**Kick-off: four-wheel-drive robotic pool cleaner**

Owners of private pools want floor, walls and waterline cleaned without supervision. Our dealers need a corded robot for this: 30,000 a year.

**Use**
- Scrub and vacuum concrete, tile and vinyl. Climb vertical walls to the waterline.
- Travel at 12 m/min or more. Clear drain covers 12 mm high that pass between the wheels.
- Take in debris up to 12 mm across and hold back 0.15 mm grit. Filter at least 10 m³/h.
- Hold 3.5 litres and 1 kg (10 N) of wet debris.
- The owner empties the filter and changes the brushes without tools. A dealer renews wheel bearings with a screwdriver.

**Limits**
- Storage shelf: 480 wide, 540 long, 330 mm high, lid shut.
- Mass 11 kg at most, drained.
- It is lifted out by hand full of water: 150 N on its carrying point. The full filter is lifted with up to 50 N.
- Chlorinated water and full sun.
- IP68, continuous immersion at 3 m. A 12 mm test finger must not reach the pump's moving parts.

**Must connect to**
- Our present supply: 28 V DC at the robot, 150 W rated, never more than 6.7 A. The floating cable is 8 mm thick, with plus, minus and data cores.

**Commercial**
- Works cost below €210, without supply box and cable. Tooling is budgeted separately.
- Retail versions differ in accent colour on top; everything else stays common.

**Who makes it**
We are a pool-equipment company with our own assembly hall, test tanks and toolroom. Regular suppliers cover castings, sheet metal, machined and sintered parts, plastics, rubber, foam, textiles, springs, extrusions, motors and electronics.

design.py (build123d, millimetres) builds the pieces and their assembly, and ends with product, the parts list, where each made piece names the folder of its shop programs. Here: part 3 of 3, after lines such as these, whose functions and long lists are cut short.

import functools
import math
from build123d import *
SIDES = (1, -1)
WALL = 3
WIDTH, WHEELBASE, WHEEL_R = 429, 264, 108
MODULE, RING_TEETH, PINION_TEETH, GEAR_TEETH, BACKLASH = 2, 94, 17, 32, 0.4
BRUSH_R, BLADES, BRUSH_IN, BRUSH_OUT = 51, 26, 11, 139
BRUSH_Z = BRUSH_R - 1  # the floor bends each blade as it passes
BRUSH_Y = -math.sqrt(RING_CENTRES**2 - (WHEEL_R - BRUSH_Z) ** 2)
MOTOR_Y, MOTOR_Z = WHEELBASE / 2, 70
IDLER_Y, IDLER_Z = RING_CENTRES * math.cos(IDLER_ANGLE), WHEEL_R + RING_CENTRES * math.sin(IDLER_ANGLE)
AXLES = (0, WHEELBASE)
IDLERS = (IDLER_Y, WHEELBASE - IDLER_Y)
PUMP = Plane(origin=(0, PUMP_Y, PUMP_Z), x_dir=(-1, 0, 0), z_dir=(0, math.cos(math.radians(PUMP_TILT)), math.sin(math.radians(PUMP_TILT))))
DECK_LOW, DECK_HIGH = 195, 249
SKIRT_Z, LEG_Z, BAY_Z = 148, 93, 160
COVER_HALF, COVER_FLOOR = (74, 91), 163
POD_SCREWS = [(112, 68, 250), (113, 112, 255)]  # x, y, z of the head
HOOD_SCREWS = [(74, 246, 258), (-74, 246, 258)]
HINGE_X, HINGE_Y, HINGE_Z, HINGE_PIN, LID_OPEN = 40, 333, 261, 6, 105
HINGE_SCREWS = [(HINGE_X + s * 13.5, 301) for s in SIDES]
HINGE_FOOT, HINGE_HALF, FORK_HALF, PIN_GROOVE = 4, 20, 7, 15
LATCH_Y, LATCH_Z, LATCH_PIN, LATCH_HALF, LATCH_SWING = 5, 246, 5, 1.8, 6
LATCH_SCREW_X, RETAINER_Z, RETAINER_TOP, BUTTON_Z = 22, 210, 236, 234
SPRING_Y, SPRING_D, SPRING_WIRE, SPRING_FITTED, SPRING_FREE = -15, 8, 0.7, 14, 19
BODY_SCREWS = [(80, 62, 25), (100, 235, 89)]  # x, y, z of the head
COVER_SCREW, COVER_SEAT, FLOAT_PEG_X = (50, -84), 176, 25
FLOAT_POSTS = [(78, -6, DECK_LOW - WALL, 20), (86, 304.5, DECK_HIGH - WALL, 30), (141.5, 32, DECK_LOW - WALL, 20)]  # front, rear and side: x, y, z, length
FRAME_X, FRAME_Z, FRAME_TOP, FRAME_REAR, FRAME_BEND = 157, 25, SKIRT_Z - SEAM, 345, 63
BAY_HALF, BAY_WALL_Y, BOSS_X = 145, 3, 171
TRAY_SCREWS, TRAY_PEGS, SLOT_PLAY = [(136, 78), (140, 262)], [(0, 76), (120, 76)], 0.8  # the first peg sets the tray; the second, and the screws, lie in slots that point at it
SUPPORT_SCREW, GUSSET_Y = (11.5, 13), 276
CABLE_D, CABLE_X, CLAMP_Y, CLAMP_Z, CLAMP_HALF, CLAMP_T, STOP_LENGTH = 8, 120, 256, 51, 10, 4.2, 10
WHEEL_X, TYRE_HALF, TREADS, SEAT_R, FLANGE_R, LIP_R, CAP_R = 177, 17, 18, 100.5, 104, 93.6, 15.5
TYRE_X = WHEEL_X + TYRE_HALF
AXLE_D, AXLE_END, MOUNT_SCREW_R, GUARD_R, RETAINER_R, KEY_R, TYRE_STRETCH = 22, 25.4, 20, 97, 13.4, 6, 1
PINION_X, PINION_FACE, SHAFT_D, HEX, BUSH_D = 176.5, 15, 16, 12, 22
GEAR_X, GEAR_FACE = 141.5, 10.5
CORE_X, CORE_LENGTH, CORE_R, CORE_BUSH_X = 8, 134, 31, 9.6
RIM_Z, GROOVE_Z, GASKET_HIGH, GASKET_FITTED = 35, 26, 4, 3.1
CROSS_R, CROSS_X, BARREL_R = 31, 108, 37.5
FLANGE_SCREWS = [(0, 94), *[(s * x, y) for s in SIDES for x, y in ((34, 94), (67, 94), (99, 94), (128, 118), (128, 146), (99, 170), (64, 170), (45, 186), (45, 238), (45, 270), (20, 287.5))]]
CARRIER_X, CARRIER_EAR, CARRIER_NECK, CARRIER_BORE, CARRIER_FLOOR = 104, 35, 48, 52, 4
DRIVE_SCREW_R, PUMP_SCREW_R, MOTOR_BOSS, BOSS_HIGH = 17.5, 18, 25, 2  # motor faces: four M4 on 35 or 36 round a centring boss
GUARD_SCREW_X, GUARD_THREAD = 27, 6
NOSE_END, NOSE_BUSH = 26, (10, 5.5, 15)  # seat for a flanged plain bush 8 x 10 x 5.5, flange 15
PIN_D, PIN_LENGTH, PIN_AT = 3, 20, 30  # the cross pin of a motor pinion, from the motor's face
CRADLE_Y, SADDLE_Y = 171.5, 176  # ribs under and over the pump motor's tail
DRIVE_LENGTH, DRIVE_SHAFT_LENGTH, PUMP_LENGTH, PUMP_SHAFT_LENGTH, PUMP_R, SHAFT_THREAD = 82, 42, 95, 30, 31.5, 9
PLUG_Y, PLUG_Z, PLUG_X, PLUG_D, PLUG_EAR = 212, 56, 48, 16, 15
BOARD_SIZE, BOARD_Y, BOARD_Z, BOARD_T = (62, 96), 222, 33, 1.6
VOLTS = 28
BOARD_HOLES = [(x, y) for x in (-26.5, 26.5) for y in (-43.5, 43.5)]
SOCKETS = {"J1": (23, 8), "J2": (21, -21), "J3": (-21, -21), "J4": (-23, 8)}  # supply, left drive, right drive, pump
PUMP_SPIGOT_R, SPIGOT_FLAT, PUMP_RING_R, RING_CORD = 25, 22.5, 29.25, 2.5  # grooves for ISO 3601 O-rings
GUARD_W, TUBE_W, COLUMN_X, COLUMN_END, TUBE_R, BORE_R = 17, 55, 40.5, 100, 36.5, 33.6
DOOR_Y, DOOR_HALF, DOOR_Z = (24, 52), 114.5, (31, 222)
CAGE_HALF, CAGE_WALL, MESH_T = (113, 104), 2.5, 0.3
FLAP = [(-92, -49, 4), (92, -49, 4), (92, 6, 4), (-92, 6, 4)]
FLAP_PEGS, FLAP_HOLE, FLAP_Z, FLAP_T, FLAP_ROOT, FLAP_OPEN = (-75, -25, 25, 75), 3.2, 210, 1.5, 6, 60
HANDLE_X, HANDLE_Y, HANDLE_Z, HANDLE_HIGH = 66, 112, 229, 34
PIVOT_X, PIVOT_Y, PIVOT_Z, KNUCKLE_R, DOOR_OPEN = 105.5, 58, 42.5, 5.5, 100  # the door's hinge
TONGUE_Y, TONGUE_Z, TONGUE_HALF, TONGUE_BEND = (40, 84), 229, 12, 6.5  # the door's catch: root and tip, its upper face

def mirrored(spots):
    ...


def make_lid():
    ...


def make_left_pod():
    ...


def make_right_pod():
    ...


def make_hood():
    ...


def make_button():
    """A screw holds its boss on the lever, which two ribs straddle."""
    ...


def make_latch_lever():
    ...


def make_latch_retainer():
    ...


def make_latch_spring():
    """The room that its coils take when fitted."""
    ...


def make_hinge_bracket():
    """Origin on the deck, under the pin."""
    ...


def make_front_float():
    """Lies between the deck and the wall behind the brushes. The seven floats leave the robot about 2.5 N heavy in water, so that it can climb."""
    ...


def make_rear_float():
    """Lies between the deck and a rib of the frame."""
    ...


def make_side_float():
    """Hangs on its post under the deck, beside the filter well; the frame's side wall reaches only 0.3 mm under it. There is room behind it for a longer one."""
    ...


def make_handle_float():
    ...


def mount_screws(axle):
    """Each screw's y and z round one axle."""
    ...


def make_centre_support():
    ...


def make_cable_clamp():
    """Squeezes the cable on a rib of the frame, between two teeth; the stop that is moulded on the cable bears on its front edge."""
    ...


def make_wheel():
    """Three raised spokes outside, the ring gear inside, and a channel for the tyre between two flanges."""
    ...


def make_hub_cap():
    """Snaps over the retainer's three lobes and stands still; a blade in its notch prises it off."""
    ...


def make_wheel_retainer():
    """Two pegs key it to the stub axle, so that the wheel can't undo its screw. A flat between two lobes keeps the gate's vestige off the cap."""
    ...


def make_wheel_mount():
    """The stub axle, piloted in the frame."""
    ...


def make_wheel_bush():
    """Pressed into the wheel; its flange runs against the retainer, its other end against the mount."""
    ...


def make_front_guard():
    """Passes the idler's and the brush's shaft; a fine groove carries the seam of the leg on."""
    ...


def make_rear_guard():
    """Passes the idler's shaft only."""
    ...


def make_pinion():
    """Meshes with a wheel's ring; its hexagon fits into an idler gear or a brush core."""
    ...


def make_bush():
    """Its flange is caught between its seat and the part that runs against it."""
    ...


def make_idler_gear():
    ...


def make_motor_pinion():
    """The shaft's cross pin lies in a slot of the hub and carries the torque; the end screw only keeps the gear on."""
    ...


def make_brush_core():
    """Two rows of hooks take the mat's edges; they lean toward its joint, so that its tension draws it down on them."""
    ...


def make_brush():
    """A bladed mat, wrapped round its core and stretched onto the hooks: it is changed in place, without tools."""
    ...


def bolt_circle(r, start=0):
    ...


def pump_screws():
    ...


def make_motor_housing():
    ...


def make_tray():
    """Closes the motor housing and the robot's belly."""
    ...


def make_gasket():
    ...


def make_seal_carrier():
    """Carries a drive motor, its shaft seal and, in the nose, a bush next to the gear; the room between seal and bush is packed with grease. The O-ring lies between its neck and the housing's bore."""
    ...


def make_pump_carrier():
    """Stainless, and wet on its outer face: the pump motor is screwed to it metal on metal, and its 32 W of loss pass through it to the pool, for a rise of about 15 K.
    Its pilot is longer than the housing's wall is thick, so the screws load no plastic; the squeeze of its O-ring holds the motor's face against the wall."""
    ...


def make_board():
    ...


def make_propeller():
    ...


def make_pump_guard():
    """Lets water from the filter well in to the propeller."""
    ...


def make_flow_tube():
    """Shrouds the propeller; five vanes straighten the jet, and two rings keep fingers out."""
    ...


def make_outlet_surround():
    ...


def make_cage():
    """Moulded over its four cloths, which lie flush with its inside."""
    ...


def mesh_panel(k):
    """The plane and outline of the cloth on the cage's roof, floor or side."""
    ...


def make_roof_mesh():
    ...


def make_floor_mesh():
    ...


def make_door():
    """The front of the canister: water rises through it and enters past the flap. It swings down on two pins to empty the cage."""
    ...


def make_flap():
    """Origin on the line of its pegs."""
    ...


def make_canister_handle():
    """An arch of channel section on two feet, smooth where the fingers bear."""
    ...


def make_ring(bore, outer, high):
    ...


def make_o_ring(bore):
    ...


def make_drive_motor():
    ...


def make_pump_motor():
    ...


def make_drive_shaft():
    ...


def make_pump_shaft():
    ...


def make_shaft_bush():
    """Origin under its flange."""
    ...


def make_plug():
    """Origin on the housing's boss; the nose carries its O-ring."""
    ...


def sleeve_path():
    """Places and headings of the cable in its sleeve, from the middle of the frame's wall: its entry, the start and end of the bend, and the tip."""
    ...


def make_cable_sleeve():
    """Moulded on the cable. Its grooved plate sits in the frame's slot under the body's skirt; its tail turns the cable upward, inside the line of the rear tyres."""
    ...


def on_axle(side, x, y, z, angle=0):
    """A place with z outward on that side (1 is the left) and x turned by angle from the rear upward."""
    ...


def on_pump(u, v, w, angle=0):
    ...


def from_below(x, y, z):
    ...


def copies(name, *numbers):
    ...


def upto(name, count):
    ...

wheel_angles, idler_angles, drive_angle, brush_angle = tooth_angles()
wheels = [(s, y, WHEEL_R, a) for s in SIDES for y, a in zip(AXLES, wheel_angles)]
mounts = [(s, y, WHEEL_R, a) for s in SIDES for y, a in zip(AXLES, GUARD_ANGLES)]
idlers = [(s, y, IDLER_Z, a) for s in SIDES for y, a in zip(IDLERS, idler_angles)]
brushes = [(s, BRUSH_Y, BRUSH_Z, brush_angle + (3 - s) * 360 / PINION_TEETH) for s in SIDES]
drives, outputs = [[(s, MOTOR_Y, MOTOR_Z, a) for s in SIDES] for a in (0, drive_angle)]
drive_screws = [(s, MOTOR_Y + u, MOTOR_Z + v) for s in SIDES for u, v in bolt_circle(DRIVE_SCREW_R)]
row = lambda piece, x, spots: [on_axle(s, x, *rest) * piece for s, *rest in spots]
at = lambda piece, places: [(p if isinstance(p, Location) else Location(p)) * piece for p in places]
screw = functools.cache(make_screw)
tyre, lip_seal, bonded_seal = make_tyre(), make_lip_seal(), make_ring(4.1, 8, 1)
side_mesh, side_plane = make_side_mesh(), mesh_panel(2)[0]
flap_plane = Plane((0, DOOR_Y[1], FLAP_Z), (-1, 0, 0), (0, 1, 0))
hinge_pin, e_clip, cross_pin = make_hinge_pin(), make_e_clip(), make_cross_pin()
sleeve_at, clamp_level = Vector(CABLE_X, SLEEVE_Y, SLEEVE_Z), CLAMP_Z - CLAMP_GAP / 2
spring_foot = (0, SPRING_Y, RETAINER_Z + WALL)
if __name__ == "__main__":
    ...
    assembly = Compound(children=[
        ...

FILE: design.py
        *at(screw(3.5, 16), [from_below(s * COVER_SCREW[0], COVER_SCREW[1], COVER_SEAT - WALL) for s in SIDES]),  # Cover screw
        Location((0, COVER_SCREW[1], COVER_FLOOR)) * make_handle_float(),  # Handle float-1
        *at(make_front_float(), [p[:3] for p in mirrored(FLOAT_POSTS[:1])]),  # Front float
        *at(make_rear_float(), [p[:3] for p in mirrored(FLOAT_POSTS[1:2])]),  # Rear float
        *at(make_side_float(), [p[:3] for p in mirrored(FLOAT_POSTS[2:])]),  # Side float
        *at(screw(3.9, 16), [from_below(*p) for p in mirrored(BODY_SCREWS)]),  # Body screw
        *at(make_hinge_bracket(), [(s * HINGE_X, HINGE_Y, DECK_HIGH) for s in SIDES]),  # Hinge bracket
        *at(screw(3.5, 16), [(x, y, DECK_HIGH + HINGE_FOOT) for x, y in mirrored(HINGE_SCREWS)]),  # Hinge screw
        *row(hinge_pin, HINGE_X + FORK_HALF, [(s, HINGE_Y, HINGE_Z) for s in SIDES]) + row(hinge_pin, PIVOT_X + FORK_HALF, [(s, PIVOT_Y, PIVOT_Z) for s in SIDES]),  # Hinge pin
        *[on_axle(s, x + FORK_HALF - PIN_GROOVE + 0.02, y, z, a) * e_clip for x, y, z, a in ((HINGE_X, HINGE_Y, HINGE_Z, -90), (PIVOT_X, PIVOT_Y, PIVOT_Z, 90)) for s in SIDES],  # Hinge clip
        make_lid(),  # Lid-1
        make_left_pod(),  # Left pod-1
        make_right_pod(),  # Right pod-1
        make_hood(),  # Hood-1
        *at(screw(2.9, 16), [from_below(*p) for p in mirrored(POD_SCREWS) + HOOD_SCREWS]),  # Trim screw
        make_button(),  # Button-1
        make_latch_lever(),  # Latch lever-1
        from_below(0, SPRING_Y, spring_foot[2] + SPRING_FITTED) * screw(2.9, 13),  # Button screw-1
        make_latch_retainer(),  # Latch retainer-1
        Location(spring_foot) * make_latch_spring(),  # Latch spring-1
        *at(screw(3.5, 13), [from_below(s * LATCH_SCREW_X, LATCH_Y + 1, RETAINER_TOP - WALL) for s in SIDES]),  # Latch screw
        *row(make_front_guard(), BOSS_X, mounts[::2]),  # Front guard
        *row(make_rear_guard(), BOSS_X, mounts[1::2]),  # Rear guard
        *row(make_wheel_mount(), BOSS_X + WALL, mounts),  # Wheel mount
        *row(screw(3.9, 19), BOSS_X + 2 * WALL, [(s, *p) for s in SIDES for y in AXLES for p in mount_screws(y)]),  # Mount screw
        *row(make_wheel(), WHEEL_X, wheels),  # Wheel
        *row(make_wheel_bush(), WHEEL_X, wheels),  # Wheel bush
        *row(tyre, TYRE_X, [(*w[:3], 3) for w in wheels[::2]]),  # Front tyre
        *row(tyre, TYRE_X, [(*w[:3], 8) for w in wheels[1::2]]),  # Rear tyre
        *row(make_wheel_retainer(), WHEEL_X + AXLE_END, mounts),  # Wheel retainer
        *row(screw(3.9, 16), WHEEL_X + AXLE_END + WALL, wheels),  # Axle screw
        *row(make_hub_cap(), WHEEL_X + AXLE_END, [(*w[:3], -90) for w in wheels]),  # Hub cap
        *row(make_bush(), BOSS_X + WALL, idlers + brushes) + row(make_bush(), -CORE_BUSH_X, [(-s, *rest) for s, *rest in brushes]),  # Bush
        *row(make_pinion(), PINION_X, idlers + brushes),  # Pinion
        *row(screw(3.9, 25), GEAR_X + GEAR_FACE + 2.5, idlers + brushes),  # Pinion screw
        *row(make_idler_gear(), GEAR_X, idlers),  # Idler gear
        make_centre_support(),  # Centre support-1
        *at(screw(3.9, 16), [from_below(x, y, FRAME_Z - WALL) for x, y in mirrored([SUPPORT_SCREW])]),  # Support screw
        *row(make_brush_core(), CORE_X, brushes),  # Brush core
        *row(make_brush(), BRUSH_IN, brushes),  # Brush
        make_tray(),  # Tray-1
        *at(screw(3.9, 16), [from_below(x, y, FRAME_Z - WALL) for x, y in mirrored(TRAY_SCREWS)]),  # Tray screw
        Location((0, 0, GROOVE_Z)) * make_gasket(),  # Gasket-1
        make_motor_housing(),  # Motor housing-1
        *at(screw(3.5, 13), [(x, y, RIM_Z + WALL) for x, y in FLANGE_SCREWS]),  # Flange screw
        Location((0, BOARD_Y, BOARD_Z)) * make_board(),  # Board-1
        *at(screw(2.9, 9.5), [(x, BOARD_Y + y, BOARD_Z + BOARD_T) for x, y in BOARD_HOLES]),  # Board screw
        *row(make_drive_motor(), CARRIER_X, drives),  # Drive motor
        *row(make_drive_shaft(), CARRIER_X, outputs),  # Drive shaft
        *[on_axle(s, CARRIER_X + PIN_AT, *rest) * Location((-PIN_LENGTH / 2, 0, 0), (0, 90, 0)) * cross_pin for s, *rest in outputs],  # Cross pin
        *row(make_seal_carrier(), CARRIER_X, drives),  # Seal carrier
        *row(make_shaft_bush(), CARRIER_X + NOSE_END, drives),  # Shaft bush
        *row(make_o_ring(CARRIER_NECK), CROSS_X + 2.2, drives),  # O-ring
        on_pump(0, 0, 0) * make_pump_carrier(),  # Pump carrier-1
        on_pump(0, 0, WALL + 0.38 * RING_CORD) * make_o_ring(2 * PUMP_RING_R - RING_CORD),  # Pump O-ring-1
        *row(screw(3.5, 13), CROSS_X + 10 + WALL, [(s, MOTOR_Y + k * CARRIER_EAR, MOTOR_Z) for s in SIDES for k in SIDES]),  # Carrier screw
        *row(lip_seal, CARRIER_X + BOSS_HIGH + 0.4, drives) + [on_pump(0, 0, CARRIER_FLOOR) * lip_seal],  # Lip seal
        *row(bonded_seal, CARRIER_X + CARRIER_FLOOR, drive_screws) + at(bonded_seal, [on_pump(*p, CARRIER_FLOOR) for p in pump_screws()]),  # Bonded seal
        *row(screw(4, 10), CARRIER_X + CARRIER_FLOOR + 1, drive_screws) + at(screw(4, 10), [on_pump(*p, CARRIER_FLOOR + 1) for p in pump_screws()]),  # Motor screw
        *row(make_motor_pinion(), GEAR_X, outputs),  # Motor pinion
        on_pump(0, 0, 0) * make_pump_motor(),  # Pump motor-1
        on_pump(0, 0, 0) * make_pump_shaft(),  # Pump shaft-1
        on_pump(0, 0, 0) * make_propeller(),  # Propeller-1
        *row(screw(4, 10), CARRIER_X + DRIVE_SHAFT_LENGTH + WALL, outputs) + [on_pump(0, 0, PUMP_SHAFT_LENGTH + WALL) * screw(4, 10)],  # Shaft screw
        on_pump(0, 0, 0) * make_pump_guard(),  # Pump guard-1
        *at(screw(3, 8), [on_pump(s * GUARD_SCREW_X, 0, GUARD_W + WALL) for s in SIDES]),  # Guard screw
        on_pump(0, 0, 0) * make_flow_tube(),  # Flow tube-1
        on_pump(0, 0, 0) * make_outlet_surround(),  # Outlet surround-1
        *at(screw(3.9, 60), [on_pump(s * COLUMN_X, 0, COLUMN_END + WALL) for s in SIDES]),  # Outlet screw
        on_axle(1, PLUG_X, PLUG_Y, PLUG_Z) * make_plug(),  # Cable plug-1
        *row(screw(2.9, 13), PLUG_X + WALL, [(1, PLUG_Y + k * PLUG_EAR, PLUG_Z) for k in SIDES]),  # Plug screw
        Location((CABLE_X, CLAMP_Y, CLAMP_Z)) * make_cable_clamp(),  # Cable clamp-1
        *at(screw(3.9, 16), [(CABLE_X + s * CLAMP_HALF, CLAMP_Y, CLAMP_Z + CLAMP_T) for s in SIDES]),  # Clamp screw
        Location((CABLE_X, CLAMP_Y - 5.5, clamp_level), (90, 0, 0)) * make_ring(CABLE_D, 2 * CABLE_D, STOP_LENGTH),  # Cable stop-1
        Location(sleeve_at) * make_cable_sleeve(),  # Cable sleeve-1
        make_cage(),  # Filter cage-1
        mesh_panel(0)[0].location * make_roof_mesh(),  # Roof mesh-1
        mesh_panel(1)[0].location * make_floor_mesh(),  # Floor mesh-1
        *at(side_mesh, [side_plane.location, Plane((-side_plane.origin.X, *tuple(side_plane.origin)[1:]), (-side_plane.x_dir.X, side_plane.x_dir.Y, 0), (side_plane.z_dir.X, -side_plane.z_dir.Y, 0)).offset(-MESH_T).location]),  # Side mesh
        make_door(),  # Canister door-1
        flap_plane.location * make_flap(),  # Flap-1
        Location((0, HANDLE_Y, HANDLE_Z)) * make_canister_handle(),  # Canister handle-1
        *at(screw(2.9, 13), [(s * HANDLE_X, HANDLE_Y, HANDLE_Z + WALL) for s in SIDES]),  # Handle screw
    ])

    UP, DOWN, AFT = [0, 0, 1], [0, 0, -1], list(PUMP.z_dir)
    NAMES = {1: "left", -1: "right"}
    BLUE, BLACK, WHITE, FOAM = "#0f4c96 plastic", "#121214 plastic", "#f0eee6 plastic", "#34383e foam"
    MADE = {  # gears and bushes run in water, so none is of nylon, which swells
        "Frame": ("ASA", BLUE), "Body": ("ASA", BLUE), "Handle cover": ("ASA", BLUE), "Lid": ("ASA", BLUE), "Button": ("ASA", "#1a62b4 plastic"), "Centre support": ("ASA", BLUE),
        "Front guard": ("ASA", "#0b3268 plastic"), "Rear guard": ("ASA", "#0b3268 plastic"), "Left pod": ("ASA", "#808186 plastic"), "Right pod": ("ASA", "#808186 plastic"), "Hood": ("ASA", "#a4a6ab plastic"),
        "Hub cap": ("PP", BLACK), "Outlet surround": ("ASA", BLACK), "Wheel": ("ASA", BLACK), "Front tyre": ("TPU", "#bfc1c9 plastic"), "Rear tyre": ("TPU", "#55565c plastic"),
        "Wheel mount": ("acetal (POM)", WHITE), "Wheel retainer": ("acetal (POM)", WHITE), "Pinion": ("acetal (POM)", WHITE), "Motor pinion": ("acetal (POM)", WHITE),
        "Bush": ("HDPE", WHITE), "Wheel bush": ("HDPE", WHITE), "Idler gear": ("acetal (POM)", WHITE), "Brush core": ("PP", BLACK), "Brush": ("rubber EPDM", "#b4b7c2 plastic"),
        "Hinge bracket": ("PBT-GF30", BLACK), "Latch lever": ("acetal (POM)", BLACK), "Latch retainer": ("ASA", BLACK), "Latch spring": ("stainless steel 304", "stainless steel"),
        "Handle float": ("foam", FOAM), "Front float": ("foam", FOAM), "Rear float": ("foam", FOAM), "Side float": ("foam", FOAM),  # closed-cell
        "Tray": ("PP-GF30", BLACK), "Motor housing": ("PP-GF30", BLACK), "Seal carrier": ("PP-GF30", "#8a8c8e plastic"), "Pump carrier": ("stainless steel 316", "stainless steel"),
        "Cable clamp": ("PP-GF30", BLACK), "Gasket": ("rubber EPDM", "black rubber"), "Board": ("FR4", "green"),
        "Propeller": ("PA6-GF30", BLACK), "Pump guard": ("PP", WHITE), "Flow tube": ("PP", "#9a9ca0 plastic"),
        "Filter cage": ("PP", BLACK), "Canister door": ("PP", BLACK), "Canister handle": ("PP-GF30", BLACK), "Flap": ("silicone", "#8a8c8e rubber"),
        "Roof mesh": ("fabric", "white fabric"), "Floor mesh": ("fabric", "white fabric"), "Side mesh": ("fabric", "white fabric"),  # polyester monofilament cloth, 100 micron
    }
    SCREWS = {
        "Cover": "3.5x16", "Body": "3.9x16", "Hinge": "3.5x16", "Trim": "2.9x16", "Latch": "3.5x13", "Mount": "3.9x19", "Axle": "3.9x16", "Pinion": "3.9x25", "Support": "3.9x16", "Tray": "3.9x16",
        "Flange": "3.5x13", "Board": "2.9x9.5", "Carrier": "3.5x13", "Outlet": "3.9x60", "Plug": "2.9x13", "Clamp": "3.9x16", "Handle": "2.9x13", "Button": "2.9x13",
    }
    STAINLESS = {"material": "stainless steel 316", "finish": "stainless steel"}
    # Both motors are ordered with a long stainless shaft, tapped M4 at its end
    DRIVE = "brushed DC gear motor 42 mm, 28 V, 120 rpm, 0.4 N m, 0.5 A, 8 mm stainless shaft with cross hole"
    PUMP_MOTOR = "brushed DC motor 63 mm, 28 V, 90 W, 2800 rpm, 0.3 N m, 4.3 A, ball bearings, thermal protector, 8 mm stainless D shaft"
    tapped = lambda spots, z, depth: [{"male": False, "d": 4, "pitch": 0.7, "from": [u, v, z], "to": [u, v, z - depth]} for u, v in spots]
    put = lambda names, way, travel: {"put": [names] if isinstance(names, str) else names, "from": way, "travel": travel}
    hinge = lambda name, s, x, y, z: {"name": name, "type": "hinge", "on": "chassis", "moves": name, "at": [s * x, y, z], "axis": [1, 0, 0]}

    meshes = ["Roof mesh-1", "Floor mesh-1", *upto("Side mesh", 2)]
    bodies = {
        "chassis": ["Frame-1"],
        "lid": ["Lid-1", "Left pod-1", "Right pod-1", "Hood-1", "Latch retainer-1", "Latch spring-1", *upto("Trim screw", 6), *upto("Latch screw", 2), *upto("Hinge pin", 2), *upto("Hinge clip", 2)],
        "latch": ["Latch lever-1", "Button-1", "Button screw-1"],
        "canister": ["Filter cage-1", "Canister handle-1", *meshes, *upto("Handle screw", 2), *copies("Hinge pin", 3, 4), *copies("Hinge clip", 3, 4)],
        "door": ["Canister door-1", "Flap-1"],
        "propeller": ["Propeller-1", "Pump shaft-1", "Shaft screw-3"],
    }
    joints, couples, joins, cartridges, gearing, idler_steps, brush_steps, wheel_steps = ([] for _ in range(8))
    for n, s in enumerate(SIDES, 1):
        side, out, inward = NAMES[s], [s, 0, 0], [-s, 0, 0]
        bodies[f"{side} drive"] = [f"Drive shaft-{n}", f"Cross pin-{n}", f"Motor pinion-{n}", f"Shaft screw-{n}"]
        bodies[f"{side} brush"] = [f"Brush core-{n}", f"Brush-{n}", f"Bush-{6 + n}", f"Pinion-{4 + n}", f"Pinion screw-{4 + n}"]
        joints += [hinge(f"{side} drive", s, CARRIER_X, MOTOR_Y, MOTOR_Z), hinge(f"{side} brush", s, FRAME_X, BRUSH_Y, BRUSH_Z)]
        joins += [[f"Brush-{n}", f"Brush core-{n}", "press"], [f"Lip seal-{n}", f"Seal carrier-{n}", "press"], [f"Shaft bush-{n}", f"Seal carrier-{n}", "press"], [f"Cross pin-{n}", f"Drive shaft-{n}", "press"],
                  [f"Front float-{n}", "Body-1", "press"], [f"Rear float-{n}", "Body-1", "press"], [f"Side float-{n}", "Body-1", "press"], [f"Bush-{4 + n}", "Frame-1", "press"], [f"Bush-{6 + n}", f"Brush core-{n}", "press"]]
        pair, four = (2 * n - 1, 2 * n), range(4 * n - 3, 4 * n + 1)
        for k, end, axle_y, idler_y in zip(pair, ("front", "rear"), AXLES, IDLERS):
            wheel, idler, tyre_name = f"{side} {end} wheel", f"{side} {end} idler", f"{end.capitalize()} tyre-{n}"
            bodies[wheel], bodies[idler] = [f"Wheel-{k}", f"Wheel bush-{k}", tyre_name], [f"Pinion-{k}", f"Idler gear-{k}", f"Pinion screw-{k}"]
            joints += [hinge(wheel, s, TYRE_X, axle_y, WHEEL_R), hinge(idler, s, FRAME_X, idler_y, IDLER_Z)]
            wheel_steps += [{"group": wheel, "steps": [{"put": [f"Wheel-{k}"]}, put(f"Wheel bush-{k}", out, 40), put(tyre_name, inward, 45)]}, put(f"@{wheel}", out, 40)]
            joins += [[tyre_name, f"Wheel-{k}", "press"], [f"Wheel bush-{k}", f"Wheel-{k}", "press"], [f"Hub cap-{k}", f"Wheel retainer-{k}", "snap"], [f"Bush-{k}", "Frame-1", "press"]]
        couples += [{"follows": f"{side} {follows}", "drive": f"{side} {drive}", "ratio": ratio, "between": between_copies} for follows, drive, ratio, between_copies in (
            ("brush", "front wheel", RING_TEETH / PINION_TEETH, [f"Pinion-{4 + n}", f"Wheel-{pair[0]}"]),
            ("front idler", "front wheel", RING_TEETH / PINION_TEETH, [f"Pinion-{pair[0]}", f"Wheel-{pair[0]}"]),
            ("drive", "front idler", -1, [f"Motor pinion-{n}", f"Idler gear-{pair[0]}"]),
            ("rear idler", "drive", -1, [f"Idler gear-{pair[1]}", f"Motor pinion-{n}"]),
            ("rear wheel", "rear idler", PINION_TEETH / RING_TEETH, [f"Wheel-{pair[1]}", f"Pinion-{pair[1]}"]))]
        cartridges += [
            {"group": f"{side} cartridge", "steps": [{"put": [f"Seal carrier-{n}"]}, put(f"Lip seal-{n}", inward, 20), put(f"Shaft bush-{n}", out, 15), put(f"O-ring-{n}", inward, 15), put([f"Drive motor-{n}", f"Drive shaft-{n}"], inward, 50),
                                                    put(copies("Bonded seal", *four), out, 45), put(copies("Motor screw", *four), out, 50),
                                                    put(f"Cross pin-{n}", [0, math.cos(math.radians(drive_angle)), math.sin(math.radians(drive_angle))], 60)]},
            put(f"@{side} cartridge", out, 125), put(copies("Carrier screw", *pair), out, 40)]
        gearing += [put([f"Front guard-{n}", f"Rear guard-{n}"], out, 20), put(copies("Wheel mount", *pair), out, 30), put(copies("Mount screw", *range(6 * n - 5, 6 * n + 1)), out, 50), put(copies("Bush", *pair, 4 + n), out, 40),
                    put(copies("Pinion", *pair), out, 60)]
        idler_steps += [{"put": copies("Idler gear", *pair), "path": [[-15 * s, 0, 0], [0, 0, 110]]}, put(copies("Pinion screw", *pair), out, 80)]
        brush_steps += [{"group": f"{side} roller", "steps": [{"put": [f"Brush core-{n}"]}, put(f"Bush-{6 + n}", inward, 30), {"put": [f"Brush-{n}"], "in_place": "wound"}]}, put(f"@{side} roller", out, 30)]
        wheel_steps += [put(copies("Wheel retainer", *pair), out, 20), put(copies("Axle screw", *pair), out, 30), put(copies("Hub cap", *pair), out, 20)]

    def lead(start, way, *rest, finish, d=1.5):
        """A wire inside the block, from a tag to a socket of the board."""
        *middle, (socket, pin) = rest
        x, y = SOCKETS[socket]
        end = [x, BOARD_Y + y + pin, BOARD_Z + BOARD_T + 9]
        return {"d": d, "finish": finish, "through": [["chassis", list(start), list(way)], *[["chassis", list(p), list(w)] for p, w in middle], ["chassis", end, DOWN]]}

    # One rail: 28 V DC at the plug, on two 1.5 mm2 cores, with a third for data, to J1. The box gives 30 V and 6.7 A (10 A into a fault), and its stop button cuts it; the robot runs on 5.3 A, 150 W.
    # On the board: fuse F1 6.3 A; 5 V and 3.3 V regulators (30 mA) for the controller U3 and the accelerometer U4;
    # bridge U5 to J2 and the left drive motor, bridge U6 to J3 and the right one (0.5 A each, limited to 1.5 A); switch Q1 with driver U7, shunt, amplifier U9 and diode to J4 and the pump motor (4.3 A, 5.3 at its peak).
    # Comparator U8 adds up the three shunts and chops the pump above 6.3 A in all: the wheels always have their peak, and the pump eases to 3.3 A for that moment.
    # U3 also throttles the pump while the robot backs, so that the jet doesn't push against the tyres' grip.
    # It reads the sum of the shunts too, and chops the pump to hold the average over ten seconds to 5.3 A: with a dirty filter the robot would otherwise draw 160 W.
    # The data core swings between the rail and ground (Q2 sends, a divider receives, D3 clamps), so that the 1.6 V lost in the return core don't matter.
    tag_x = CARRIER_X - DRIVE_LENGTH - 4
    cables = [
        {"d": CABLE_D, "finish": "#9fa2a6 rubber", "through": [["chassis", [PLUG_X + 36, PLUG_Y, PLUG_Z], [1, 0, 0]], *[["chassis", [CABLE_X, CLAMP_Y + y, clamp_level], [0, 1, 0]] for y in (-6 - STOP_LENGTH, 7)],
                                                              *[["chassis", list(sleeve_at + place), list(way)] for place, way in ((sleeve_path()[0][0] * 6, sleeve_path()[0][1]), *sleeve_path())]]},
        *[lead((PLUG_X - 13, PLUG_Y + 3 * k, PLUG_Z), (-1, 0, 0), ((4 + 3 * k, 234, 57), (0, 1, 0)), ((16, 257 - 3 * k, 58), (1, 0, 0)), ((28 - 2.5 * k, 246, 59), (0, -1, 0)), ("J1", 3.96 * k), finish=colour, d=2)
          for k, colour in ((1, "orange rubber"), (0, "black rubber"), (-1, "yellow rubber"))],
        *[lead((s * tag_x, MOTOR_Y + 10 * k, MOTOR_Z), (-s, 0, 0), ((s * (8 - 2 * k), 112 + 2 * k, 52), DOWN), ((s * (14 - 2 * k), 130, 36), (0, 1, 0)), ((s * (12.5 - 1.2 * k), CRADLE_Y, 39), (0, 1, 0.3)), ((s * (18 - 1.2 * k), 191, 53), (0.3 * s, 1, 0.2)), (socket, 1.25 * k), finish=colour)
          for s, socket in zip(SIDES, ("J2", "J3")) for k, colour in ((1, "red rubber"), (-1, "black rubber"))],
        *[lead(PUMP.from_local_coords((10 * k, 0, -PUMP_LENGTH - 4)), -PUMP.z_dir, ((-4 * k - 1, 147, 58), (0, 0.3, -1)), ((-6 - 1.5 * k, 172, 44), (0, 1, 0)), ((-7 - 1.5 * k, 232, 57), (0, 1, 0)),
               ((-18, 253 - 1.5 * k, 58), (-1, 0, 0)), ((-28 + 1.5 * k, 243, 59), (0, -1, 0)), ("J4", 2 * k), finish=colour, d=2)
          for k, colour in ((-1, "red rubber"), (1, "black rubber"))],
    ]

    product = {
        "name": "Robotic pool cleaner, four-wheel drive",
        "yearly": 30000,
        "pieces": {
            **{name: {"folder": name.lower().replace("front tyre", "tyre").replace("rear tyre", "tyre").replace(" ", "_"), "material": material, "finish": finish} for name, (material, finish) in MADE.items()},
            **{f"{name} screw": {"bought": f"TAPPING {size}", **STAINLESS} for name, size in SCREWS.items()},
            "Motor screw": {"bought": "ISO7045 M4x10", **STAINLESS},  # 0.35 N m on the drives' plastic carriers (12 MPa under the seal), 1.2 N m on the pump's; with a thread-locking patch
            "Shaft screw": {"bought": "ISO7045 M4x10", **STAINLESS},  # with a thread-locking patch, and a pin or flat carries the torque
            "Guard screw": {"bought": "ISO7045 M3x8", **STAINLESS},
            "Cross pin": {"bought": "ISO2338 3x20", **STAINLESS},
            "Shaft bush": {"bought": "flanged plain bush 8 x 10 x 5.5, flange 15, plastic", "material": "acetal (POM)", "finish": "dark grey plastic", "grams": 0.4},
            "Drive motor": {"bought": DRIVE, "material": "steel", "finish": "zinc steel", "grams": 390, "threads": tapped(bolt_circle(DRIVE_SCREW_R), 0, 8)},
            "Drive shaft": {"bought": DRIVE, **STAINLESS, "grams": 25, "threads": tapped([(0, 0)], DRIVE_SHAFT_LENGTH, SHAFT_THREAD)},
            "Pump motor": {"bought": PUMP_MOTOR, "material": "steel", "finish": "zinc steel", "grams": 1200, "threads": tapped(pump_screws(), 0, 8)},
            "Pump shaft": {"bought": PUMP_MOTOR, **STAINLESS, "grams": 25, "threads": tapped([(0, 0)], PUMP_SHAFT_LENGTH, SHAFT_THREAD)},
            "Lip seal": {"bought": "rotary shaft seal 8 x 19 x 7, twin lip, NBR, stainless spring", "material": "rubber NBR", "finish": "black rubber", "grams": 3.5},
            "Hinge pin": {"bought": "clevis pin 6 x 17 with a groove for DIN 6799-4, stainless A4", **STAINLESS, "grams": 5},
            "Hinge clip": {"bought": "DIN6799 4", **STAINLESS},
            "O-ring": {"bought": "ORING 48x2.5", "material": "rubber NBR", "finish": "black rubber"},
            "Pump O-ring": {"bought": "ORING 56x2.5", "material": "rubber NBR", "finish": "black rubber"},
            "Bonded seal": {"bought": "bonded seal M4, 4.1 x 8 x 1, stainless and nitrile", **STAINLESS, "grams": 0.3},
            "Cable plug": {"bought": "sealed flange plug with O-ring, 3 poles, 30 V, 10 A, IP68, moulded on its cable", "material": "PA6", "finish": "black plastic", "grams": 24},
            "Cable stop": {"bought": "strain relief stop 16 x 10, moulded on its 8 mm cable", "material": "PVC", "finish": WHITE, "grams": 2},
            "Cable sleeve": {"bought": "angled grommet with bend relief, wall 3, moulded on its 8 mm cable", "material": "TPU", "finish": "black rubber", "grams": 11},
        },
        "bodies": bodies,
        "joins": [
            *joins, ["Lip seal-3", "Pump carrier-1", "press"], ["Handle float-1", "Body-1", "press"], ["Flap-1", "Canister door-1", "snap"],
            *[["Filter cage-1", mesh, "overmould"] for mesh in meshes],
        ],
        "joints": [
            *joints,
            {"name": "propeller", "type": "hinge", "on": "chassis", "moves": "propeller", "at": list(PUMP.origin), "axis": AFT},
            {"name": "lid", "type": "hinge", "on": "chassis", "moves": "lid", "at": [0, HINGE_Y, HINGE_Z], "axis": [-1, 0, 0], "range": [0, LID_OPEN], "after": {"latch": LATCH_SWING}, "holds_by": "hand"},
            {"name": "latch", "type": "hinge", "on": "lid", "moves": "latch", "at": [0, LATCH_Y, LATCH_Z], "axis": [1, 0, 0], "range": [0, LATCH_SWING]},
            {"name": "canister", "type": "slide", "on": "chassis", "moves": "canister", "at": [0, DOOR_Y[1], DOOR_Z[0]], "axis": UP, "range": [0, 230], "after": {"latch": LATCH_SWING, "lid": LID_OPEN}, "comes_out": True, "holds_by": "hand"},
            {"name": "door", "type": "hinge", "on": "canister", "moves": "door", "at": [0, PIVOT_Y, PIVOT_Z], "axis": [1, 0, 0], "range": [0, DOOR_OPEN],
             "after": {"latch": LATCH_SWING, "lid": LID_OPEN, "canister": 230, "catch": TONGUE_BEND}, "holds_by": ["Canister door-1", "Filter cage-1"]},
        ],
        "limbs": [
            {"name": "flap", "of": "Flap-1", "box": [[FLAP[0][0] - 1, FLAP[0][1] - 1, -1], [FLAP[1][0] + 1, -FLAP_ROOT, FLAP_T + 1]], "at": [0, DOOR_Y[1] + FLAP_T, FLAP_Z - FLAP_ROOT], "axis": [1, 0, 0], "range": [0, FLAP_OPEN]},
            {"name": "catch", "of": "Canister door-1", "box": [[-TONGUE_HALF - 1, TONGUE_Y[0] + 2, TONGUE_Z - 4], [TONGUE_HALF + 1, TONGUE_Y[1] + 1, TONGUE_Z + 4]], "at": [0, TONGUE_Y[0] + 2, TONGUE_Z - 1.3], "axis": [-1, 0, 0], "range": [0, TONGUE_BEND]},
        ],
        "stops": [
            {"joint": "lid", "at": 0, "between": ["Lid-1", "Body-1"]},
            {"joint": "lid", "at": LID_OPEN, "between": ["Lid-1", "Hinge bracket-1"]},
            {"joint": "latch", "at": 0, "between": ["Latch lever-1", "Latch retainer-1"]},
            {"joint": "latch", "at": LATCH_SWING, "between": ["Latch lever-1", "Latch retainer-1"]},
            {"joint": "canister", "at": 0, "between": ["Canister door-1", "Body-1"]},
            *[{"joint": "door", "at": angle, "between": ["Canister door-1", "Filter cage-1"]} for angle in (0, DOOR_OPEN)],
        ],
        "couples": couples,
        "springs": [{"copy": "Latch spring-1", "from": ["lid", list(spring_foot)], "to": ["latch", [0, SPRING_Y, spring_foot[2] + SPRING_FITTED]]}],
        "drives": [  # at the wheel: 0.4 N m x 94 / 17, less a tenth for the wet gears; 15 m a minute
            *[{"joint": f"{NAMES[s]} front wheel", "by": [f"Drive motor-{n}", f"Drive shaft-{n}"], "rated": 2, "peak": 6, "speed": 130} for n, s in enumerate(SIDES, 1)],
            {"joint": "propeller", "by": ["Pump motor-1", "Pump shaft-1"], "rated": 0.3, "peak": 0.37, "speed": 16800},  # the peak is the 5.3 A that the board's limit leaves beside the wheels' rated load
        ],
        "rolls": {"along": [0, -1, 0], "wheels": [[f"{NAMES[s]} {end} wheel", f"{end.capitalize()} tyre-{n}"] for n, s in enumerate(SIDES, 1) for end in ("front", "rear")]},
        "cables": cables,
        "order": [
            {"put": ["Frame-1"]}, *gearing,
            {"group": "brushes", "steps": [{"put": ["Centre support-1"]}, *brush_steps]}, {"put": ["@brushes"], "path": [[0, -2, 0], [0, 0, -130]]}, put(upto("Support screw", 2), DOWN, 30),
            *[step for n, s in enumerate(SIDES, 5) for step in (put(f"Pinion-{n}", [s, 0, 0], 60), put(f"Pinion screw-{n}", [s, 0, 0], 80))],
            {"group": "block", "steps": [
                {"put": ["Motor housing-1"]}, {"put": ["Pump motor-1", "Pump shaft-1"], "path": [list(PUMP.z_dir * -(PUMP_SHAFT_LENGTH + 1)), [0, 0, -130]]},
                {"group": "pump seal", "steps": [{"put": ["Pump carrier-1"]}, put("Lip seal-3", AFT, 30), put("Pump O-ring-1", list(-PUMP.z_dir), 15)]}, put("@pump seal", AFT, 50),
                put(copies("Bonded seal", 9, 10, 11, 12), AFT, 45), put(copies("Motor screw", 9, 10, 11, 12), AFT, 50), *cartridges,
                put("Cable plug-1", [1, 0, 0], 125), put(upto("Plug screw", 2), [1, 0, 0], 125),
                {"group": "base", "steps": [{"put": ["Tray-1"]}, put("Board-1", UP, 130), put(upto("Board screw", 4), UP, 130), put("Gasket-1", UP, 130)]},
                put("@base", DOWN, 140), put(upto("Flange screw", len(FLANGE_SCREWS)), UP, 140), put("Motor pinion-1", [1, 0, 0], 30), put("Motor pinion-2", [-1, 0, 0], 30),
                put("Shaft screw-1", [1, 0, 0], 25), put("Shaft screw-2", [-1, 0, 0], 25)]},
            put("@block", DOWN, 170), put(upto("Tray screw", 4), DOWN, 30), *idler_steps,
            put("Pump guard-1", AFT, 140), put(upto("Guard screw", 2), AFT, 140), put("Propeller-1", AFT, 130), put("Shaft screw-3", AFT, 120),
            put("Cable stop-1", UP, 120), put("Cable sleeve-1", UP, 40), put("Cable clamp-1", UP, 120), put(upto("Clamp screw", 2), UP, 130),
            {"group": "body", "steps": [{"put": ["Body-1"]}, put("Handle float-1", UP, 50), put("Handle cover-1", UP, 50), put(upto("Cover screw", 2), DOWN, 90),
                                        put(upto("Front float", 2) + upto("Rear float", 2) + upto("Side float", 2), DOWN, 230), put(upto("Hinge bracket", 2), UP, 20), put(upto("Hinge screw", 4), UP, 40)]},

            put("@body", UP, 200), put(upto("Body screw", 4), DOWN, 110),
            put("Flow tube-1", AFT, 90), put("Outlet surround-1", AFT, 50), put(upto("Outlet screw", 2), AFT, 110), *wheel_steps,
            {"group": "canister", "steps": [
                # The cloths ride into the cage's mould on its long slide, and come out moulded in
                {"put": ["Filter cage-1"]}, *[{"put": [mesh], "path": [inward, [0, -240, 0]]} for mesh, inward in zip(meshes, (DOWN, UP, [-1, 0, 0], [1, 0, 0]))],
                put("Canister handle-1", UP, 20), put(upto("Handle screw", 2), UP, 55),
                {"group": "door", "steps": [{"put": ["Canister door-1"]}, put("Flap-1", [0, 1, 0], 25)]}, put("@door", [0, -1, 0], 40),
                put("Hinge pin-3", [1, 0, 0], 20), put("Hinge pin-4", [-1, 0, 0], 20), put(copies("Hinge clip", 3, 4), DOWN, 20)]},
            put("@canister", UP, 240),
            {"group": "lid", "steps": [
                {"put": ["Lid-1"]}, put(["Left pod-1", "Right pod-1", "Hood-1"], UP, 40), put(upto("Trim screw", 6), DOWN, 80),
                put("Button-1", UP, 55), put("Latch lever-1", DOWN, 70), put("Button screw-1", DOWN, 60),
                {"group": "retainer", "steps": [{"put": ["Latch retainer-1"]}, put("Latch spring-1", UP, 45)]},
                {"put": ["@retainer"], "path": [[0, 0, -16], [0, -4, 0], [0, 0, -60]]}, put(upto("Latch screw", 2), DOWN, 70)]},
            # The lid goes on with its button pressed
            put("@lid", UP, 110), put("Hinge pin-1", [1, 0, 0], 20), put("Hinge pin-2", [-1, 0, 0], 20), put(upto("Hinge clip", 2), UP, 20),
        ],
        "show": [
            {"move": {"flap": FLAP_OPEN}, "seconds": 0.2},
            {"move": {"roll": 600, "propeller": 3600}, "seconds": 2.5, "steady": True},
            {"move": {"flap": 0, "latch": LATCH_SWING}, "seconds": 0.3},
            {"move": {"lid": LID_OPEN}, "seconds": 0.7},
            {"move": {"canister": 230}, "seconds": 0.8},
            {"move": {"catch": TONGUE_BEND}, "seconds": 0.2},
            {"move": {"door": DOOR_OPEN}, "seconds": 0.6},
            {"move": {"door": 0}, "seconds": 0.5},
            {"move": {"catch": 0}, "seconds": 0.1},
            {"move": {"canister": 0}, "seconds": 0.6},
            {"move": {"lid": 0}, "seconds": 0.6},
            {"move": {"latch": 0}, "seconds": 0.2},
        ],
        "carries": [{"on": ["Filter cage-1"], "newtons": 10}],
        "spec": {"size": [WIDTH, WHEELBASE + 2 * WHEEL_R, None], "grams": 9500, "volts": VOLTS, "watts": 150, "ip": 68, "loads": [  # lifting the robot full of water, and the canister
            {"on": "Body-1", "newtons": 150, "way": UP, "at": [0, COVER_SCREW[1], BAY_Z]}, {"on": "Canister handle-1", "newtons": 50, "way": UP}]},
    }
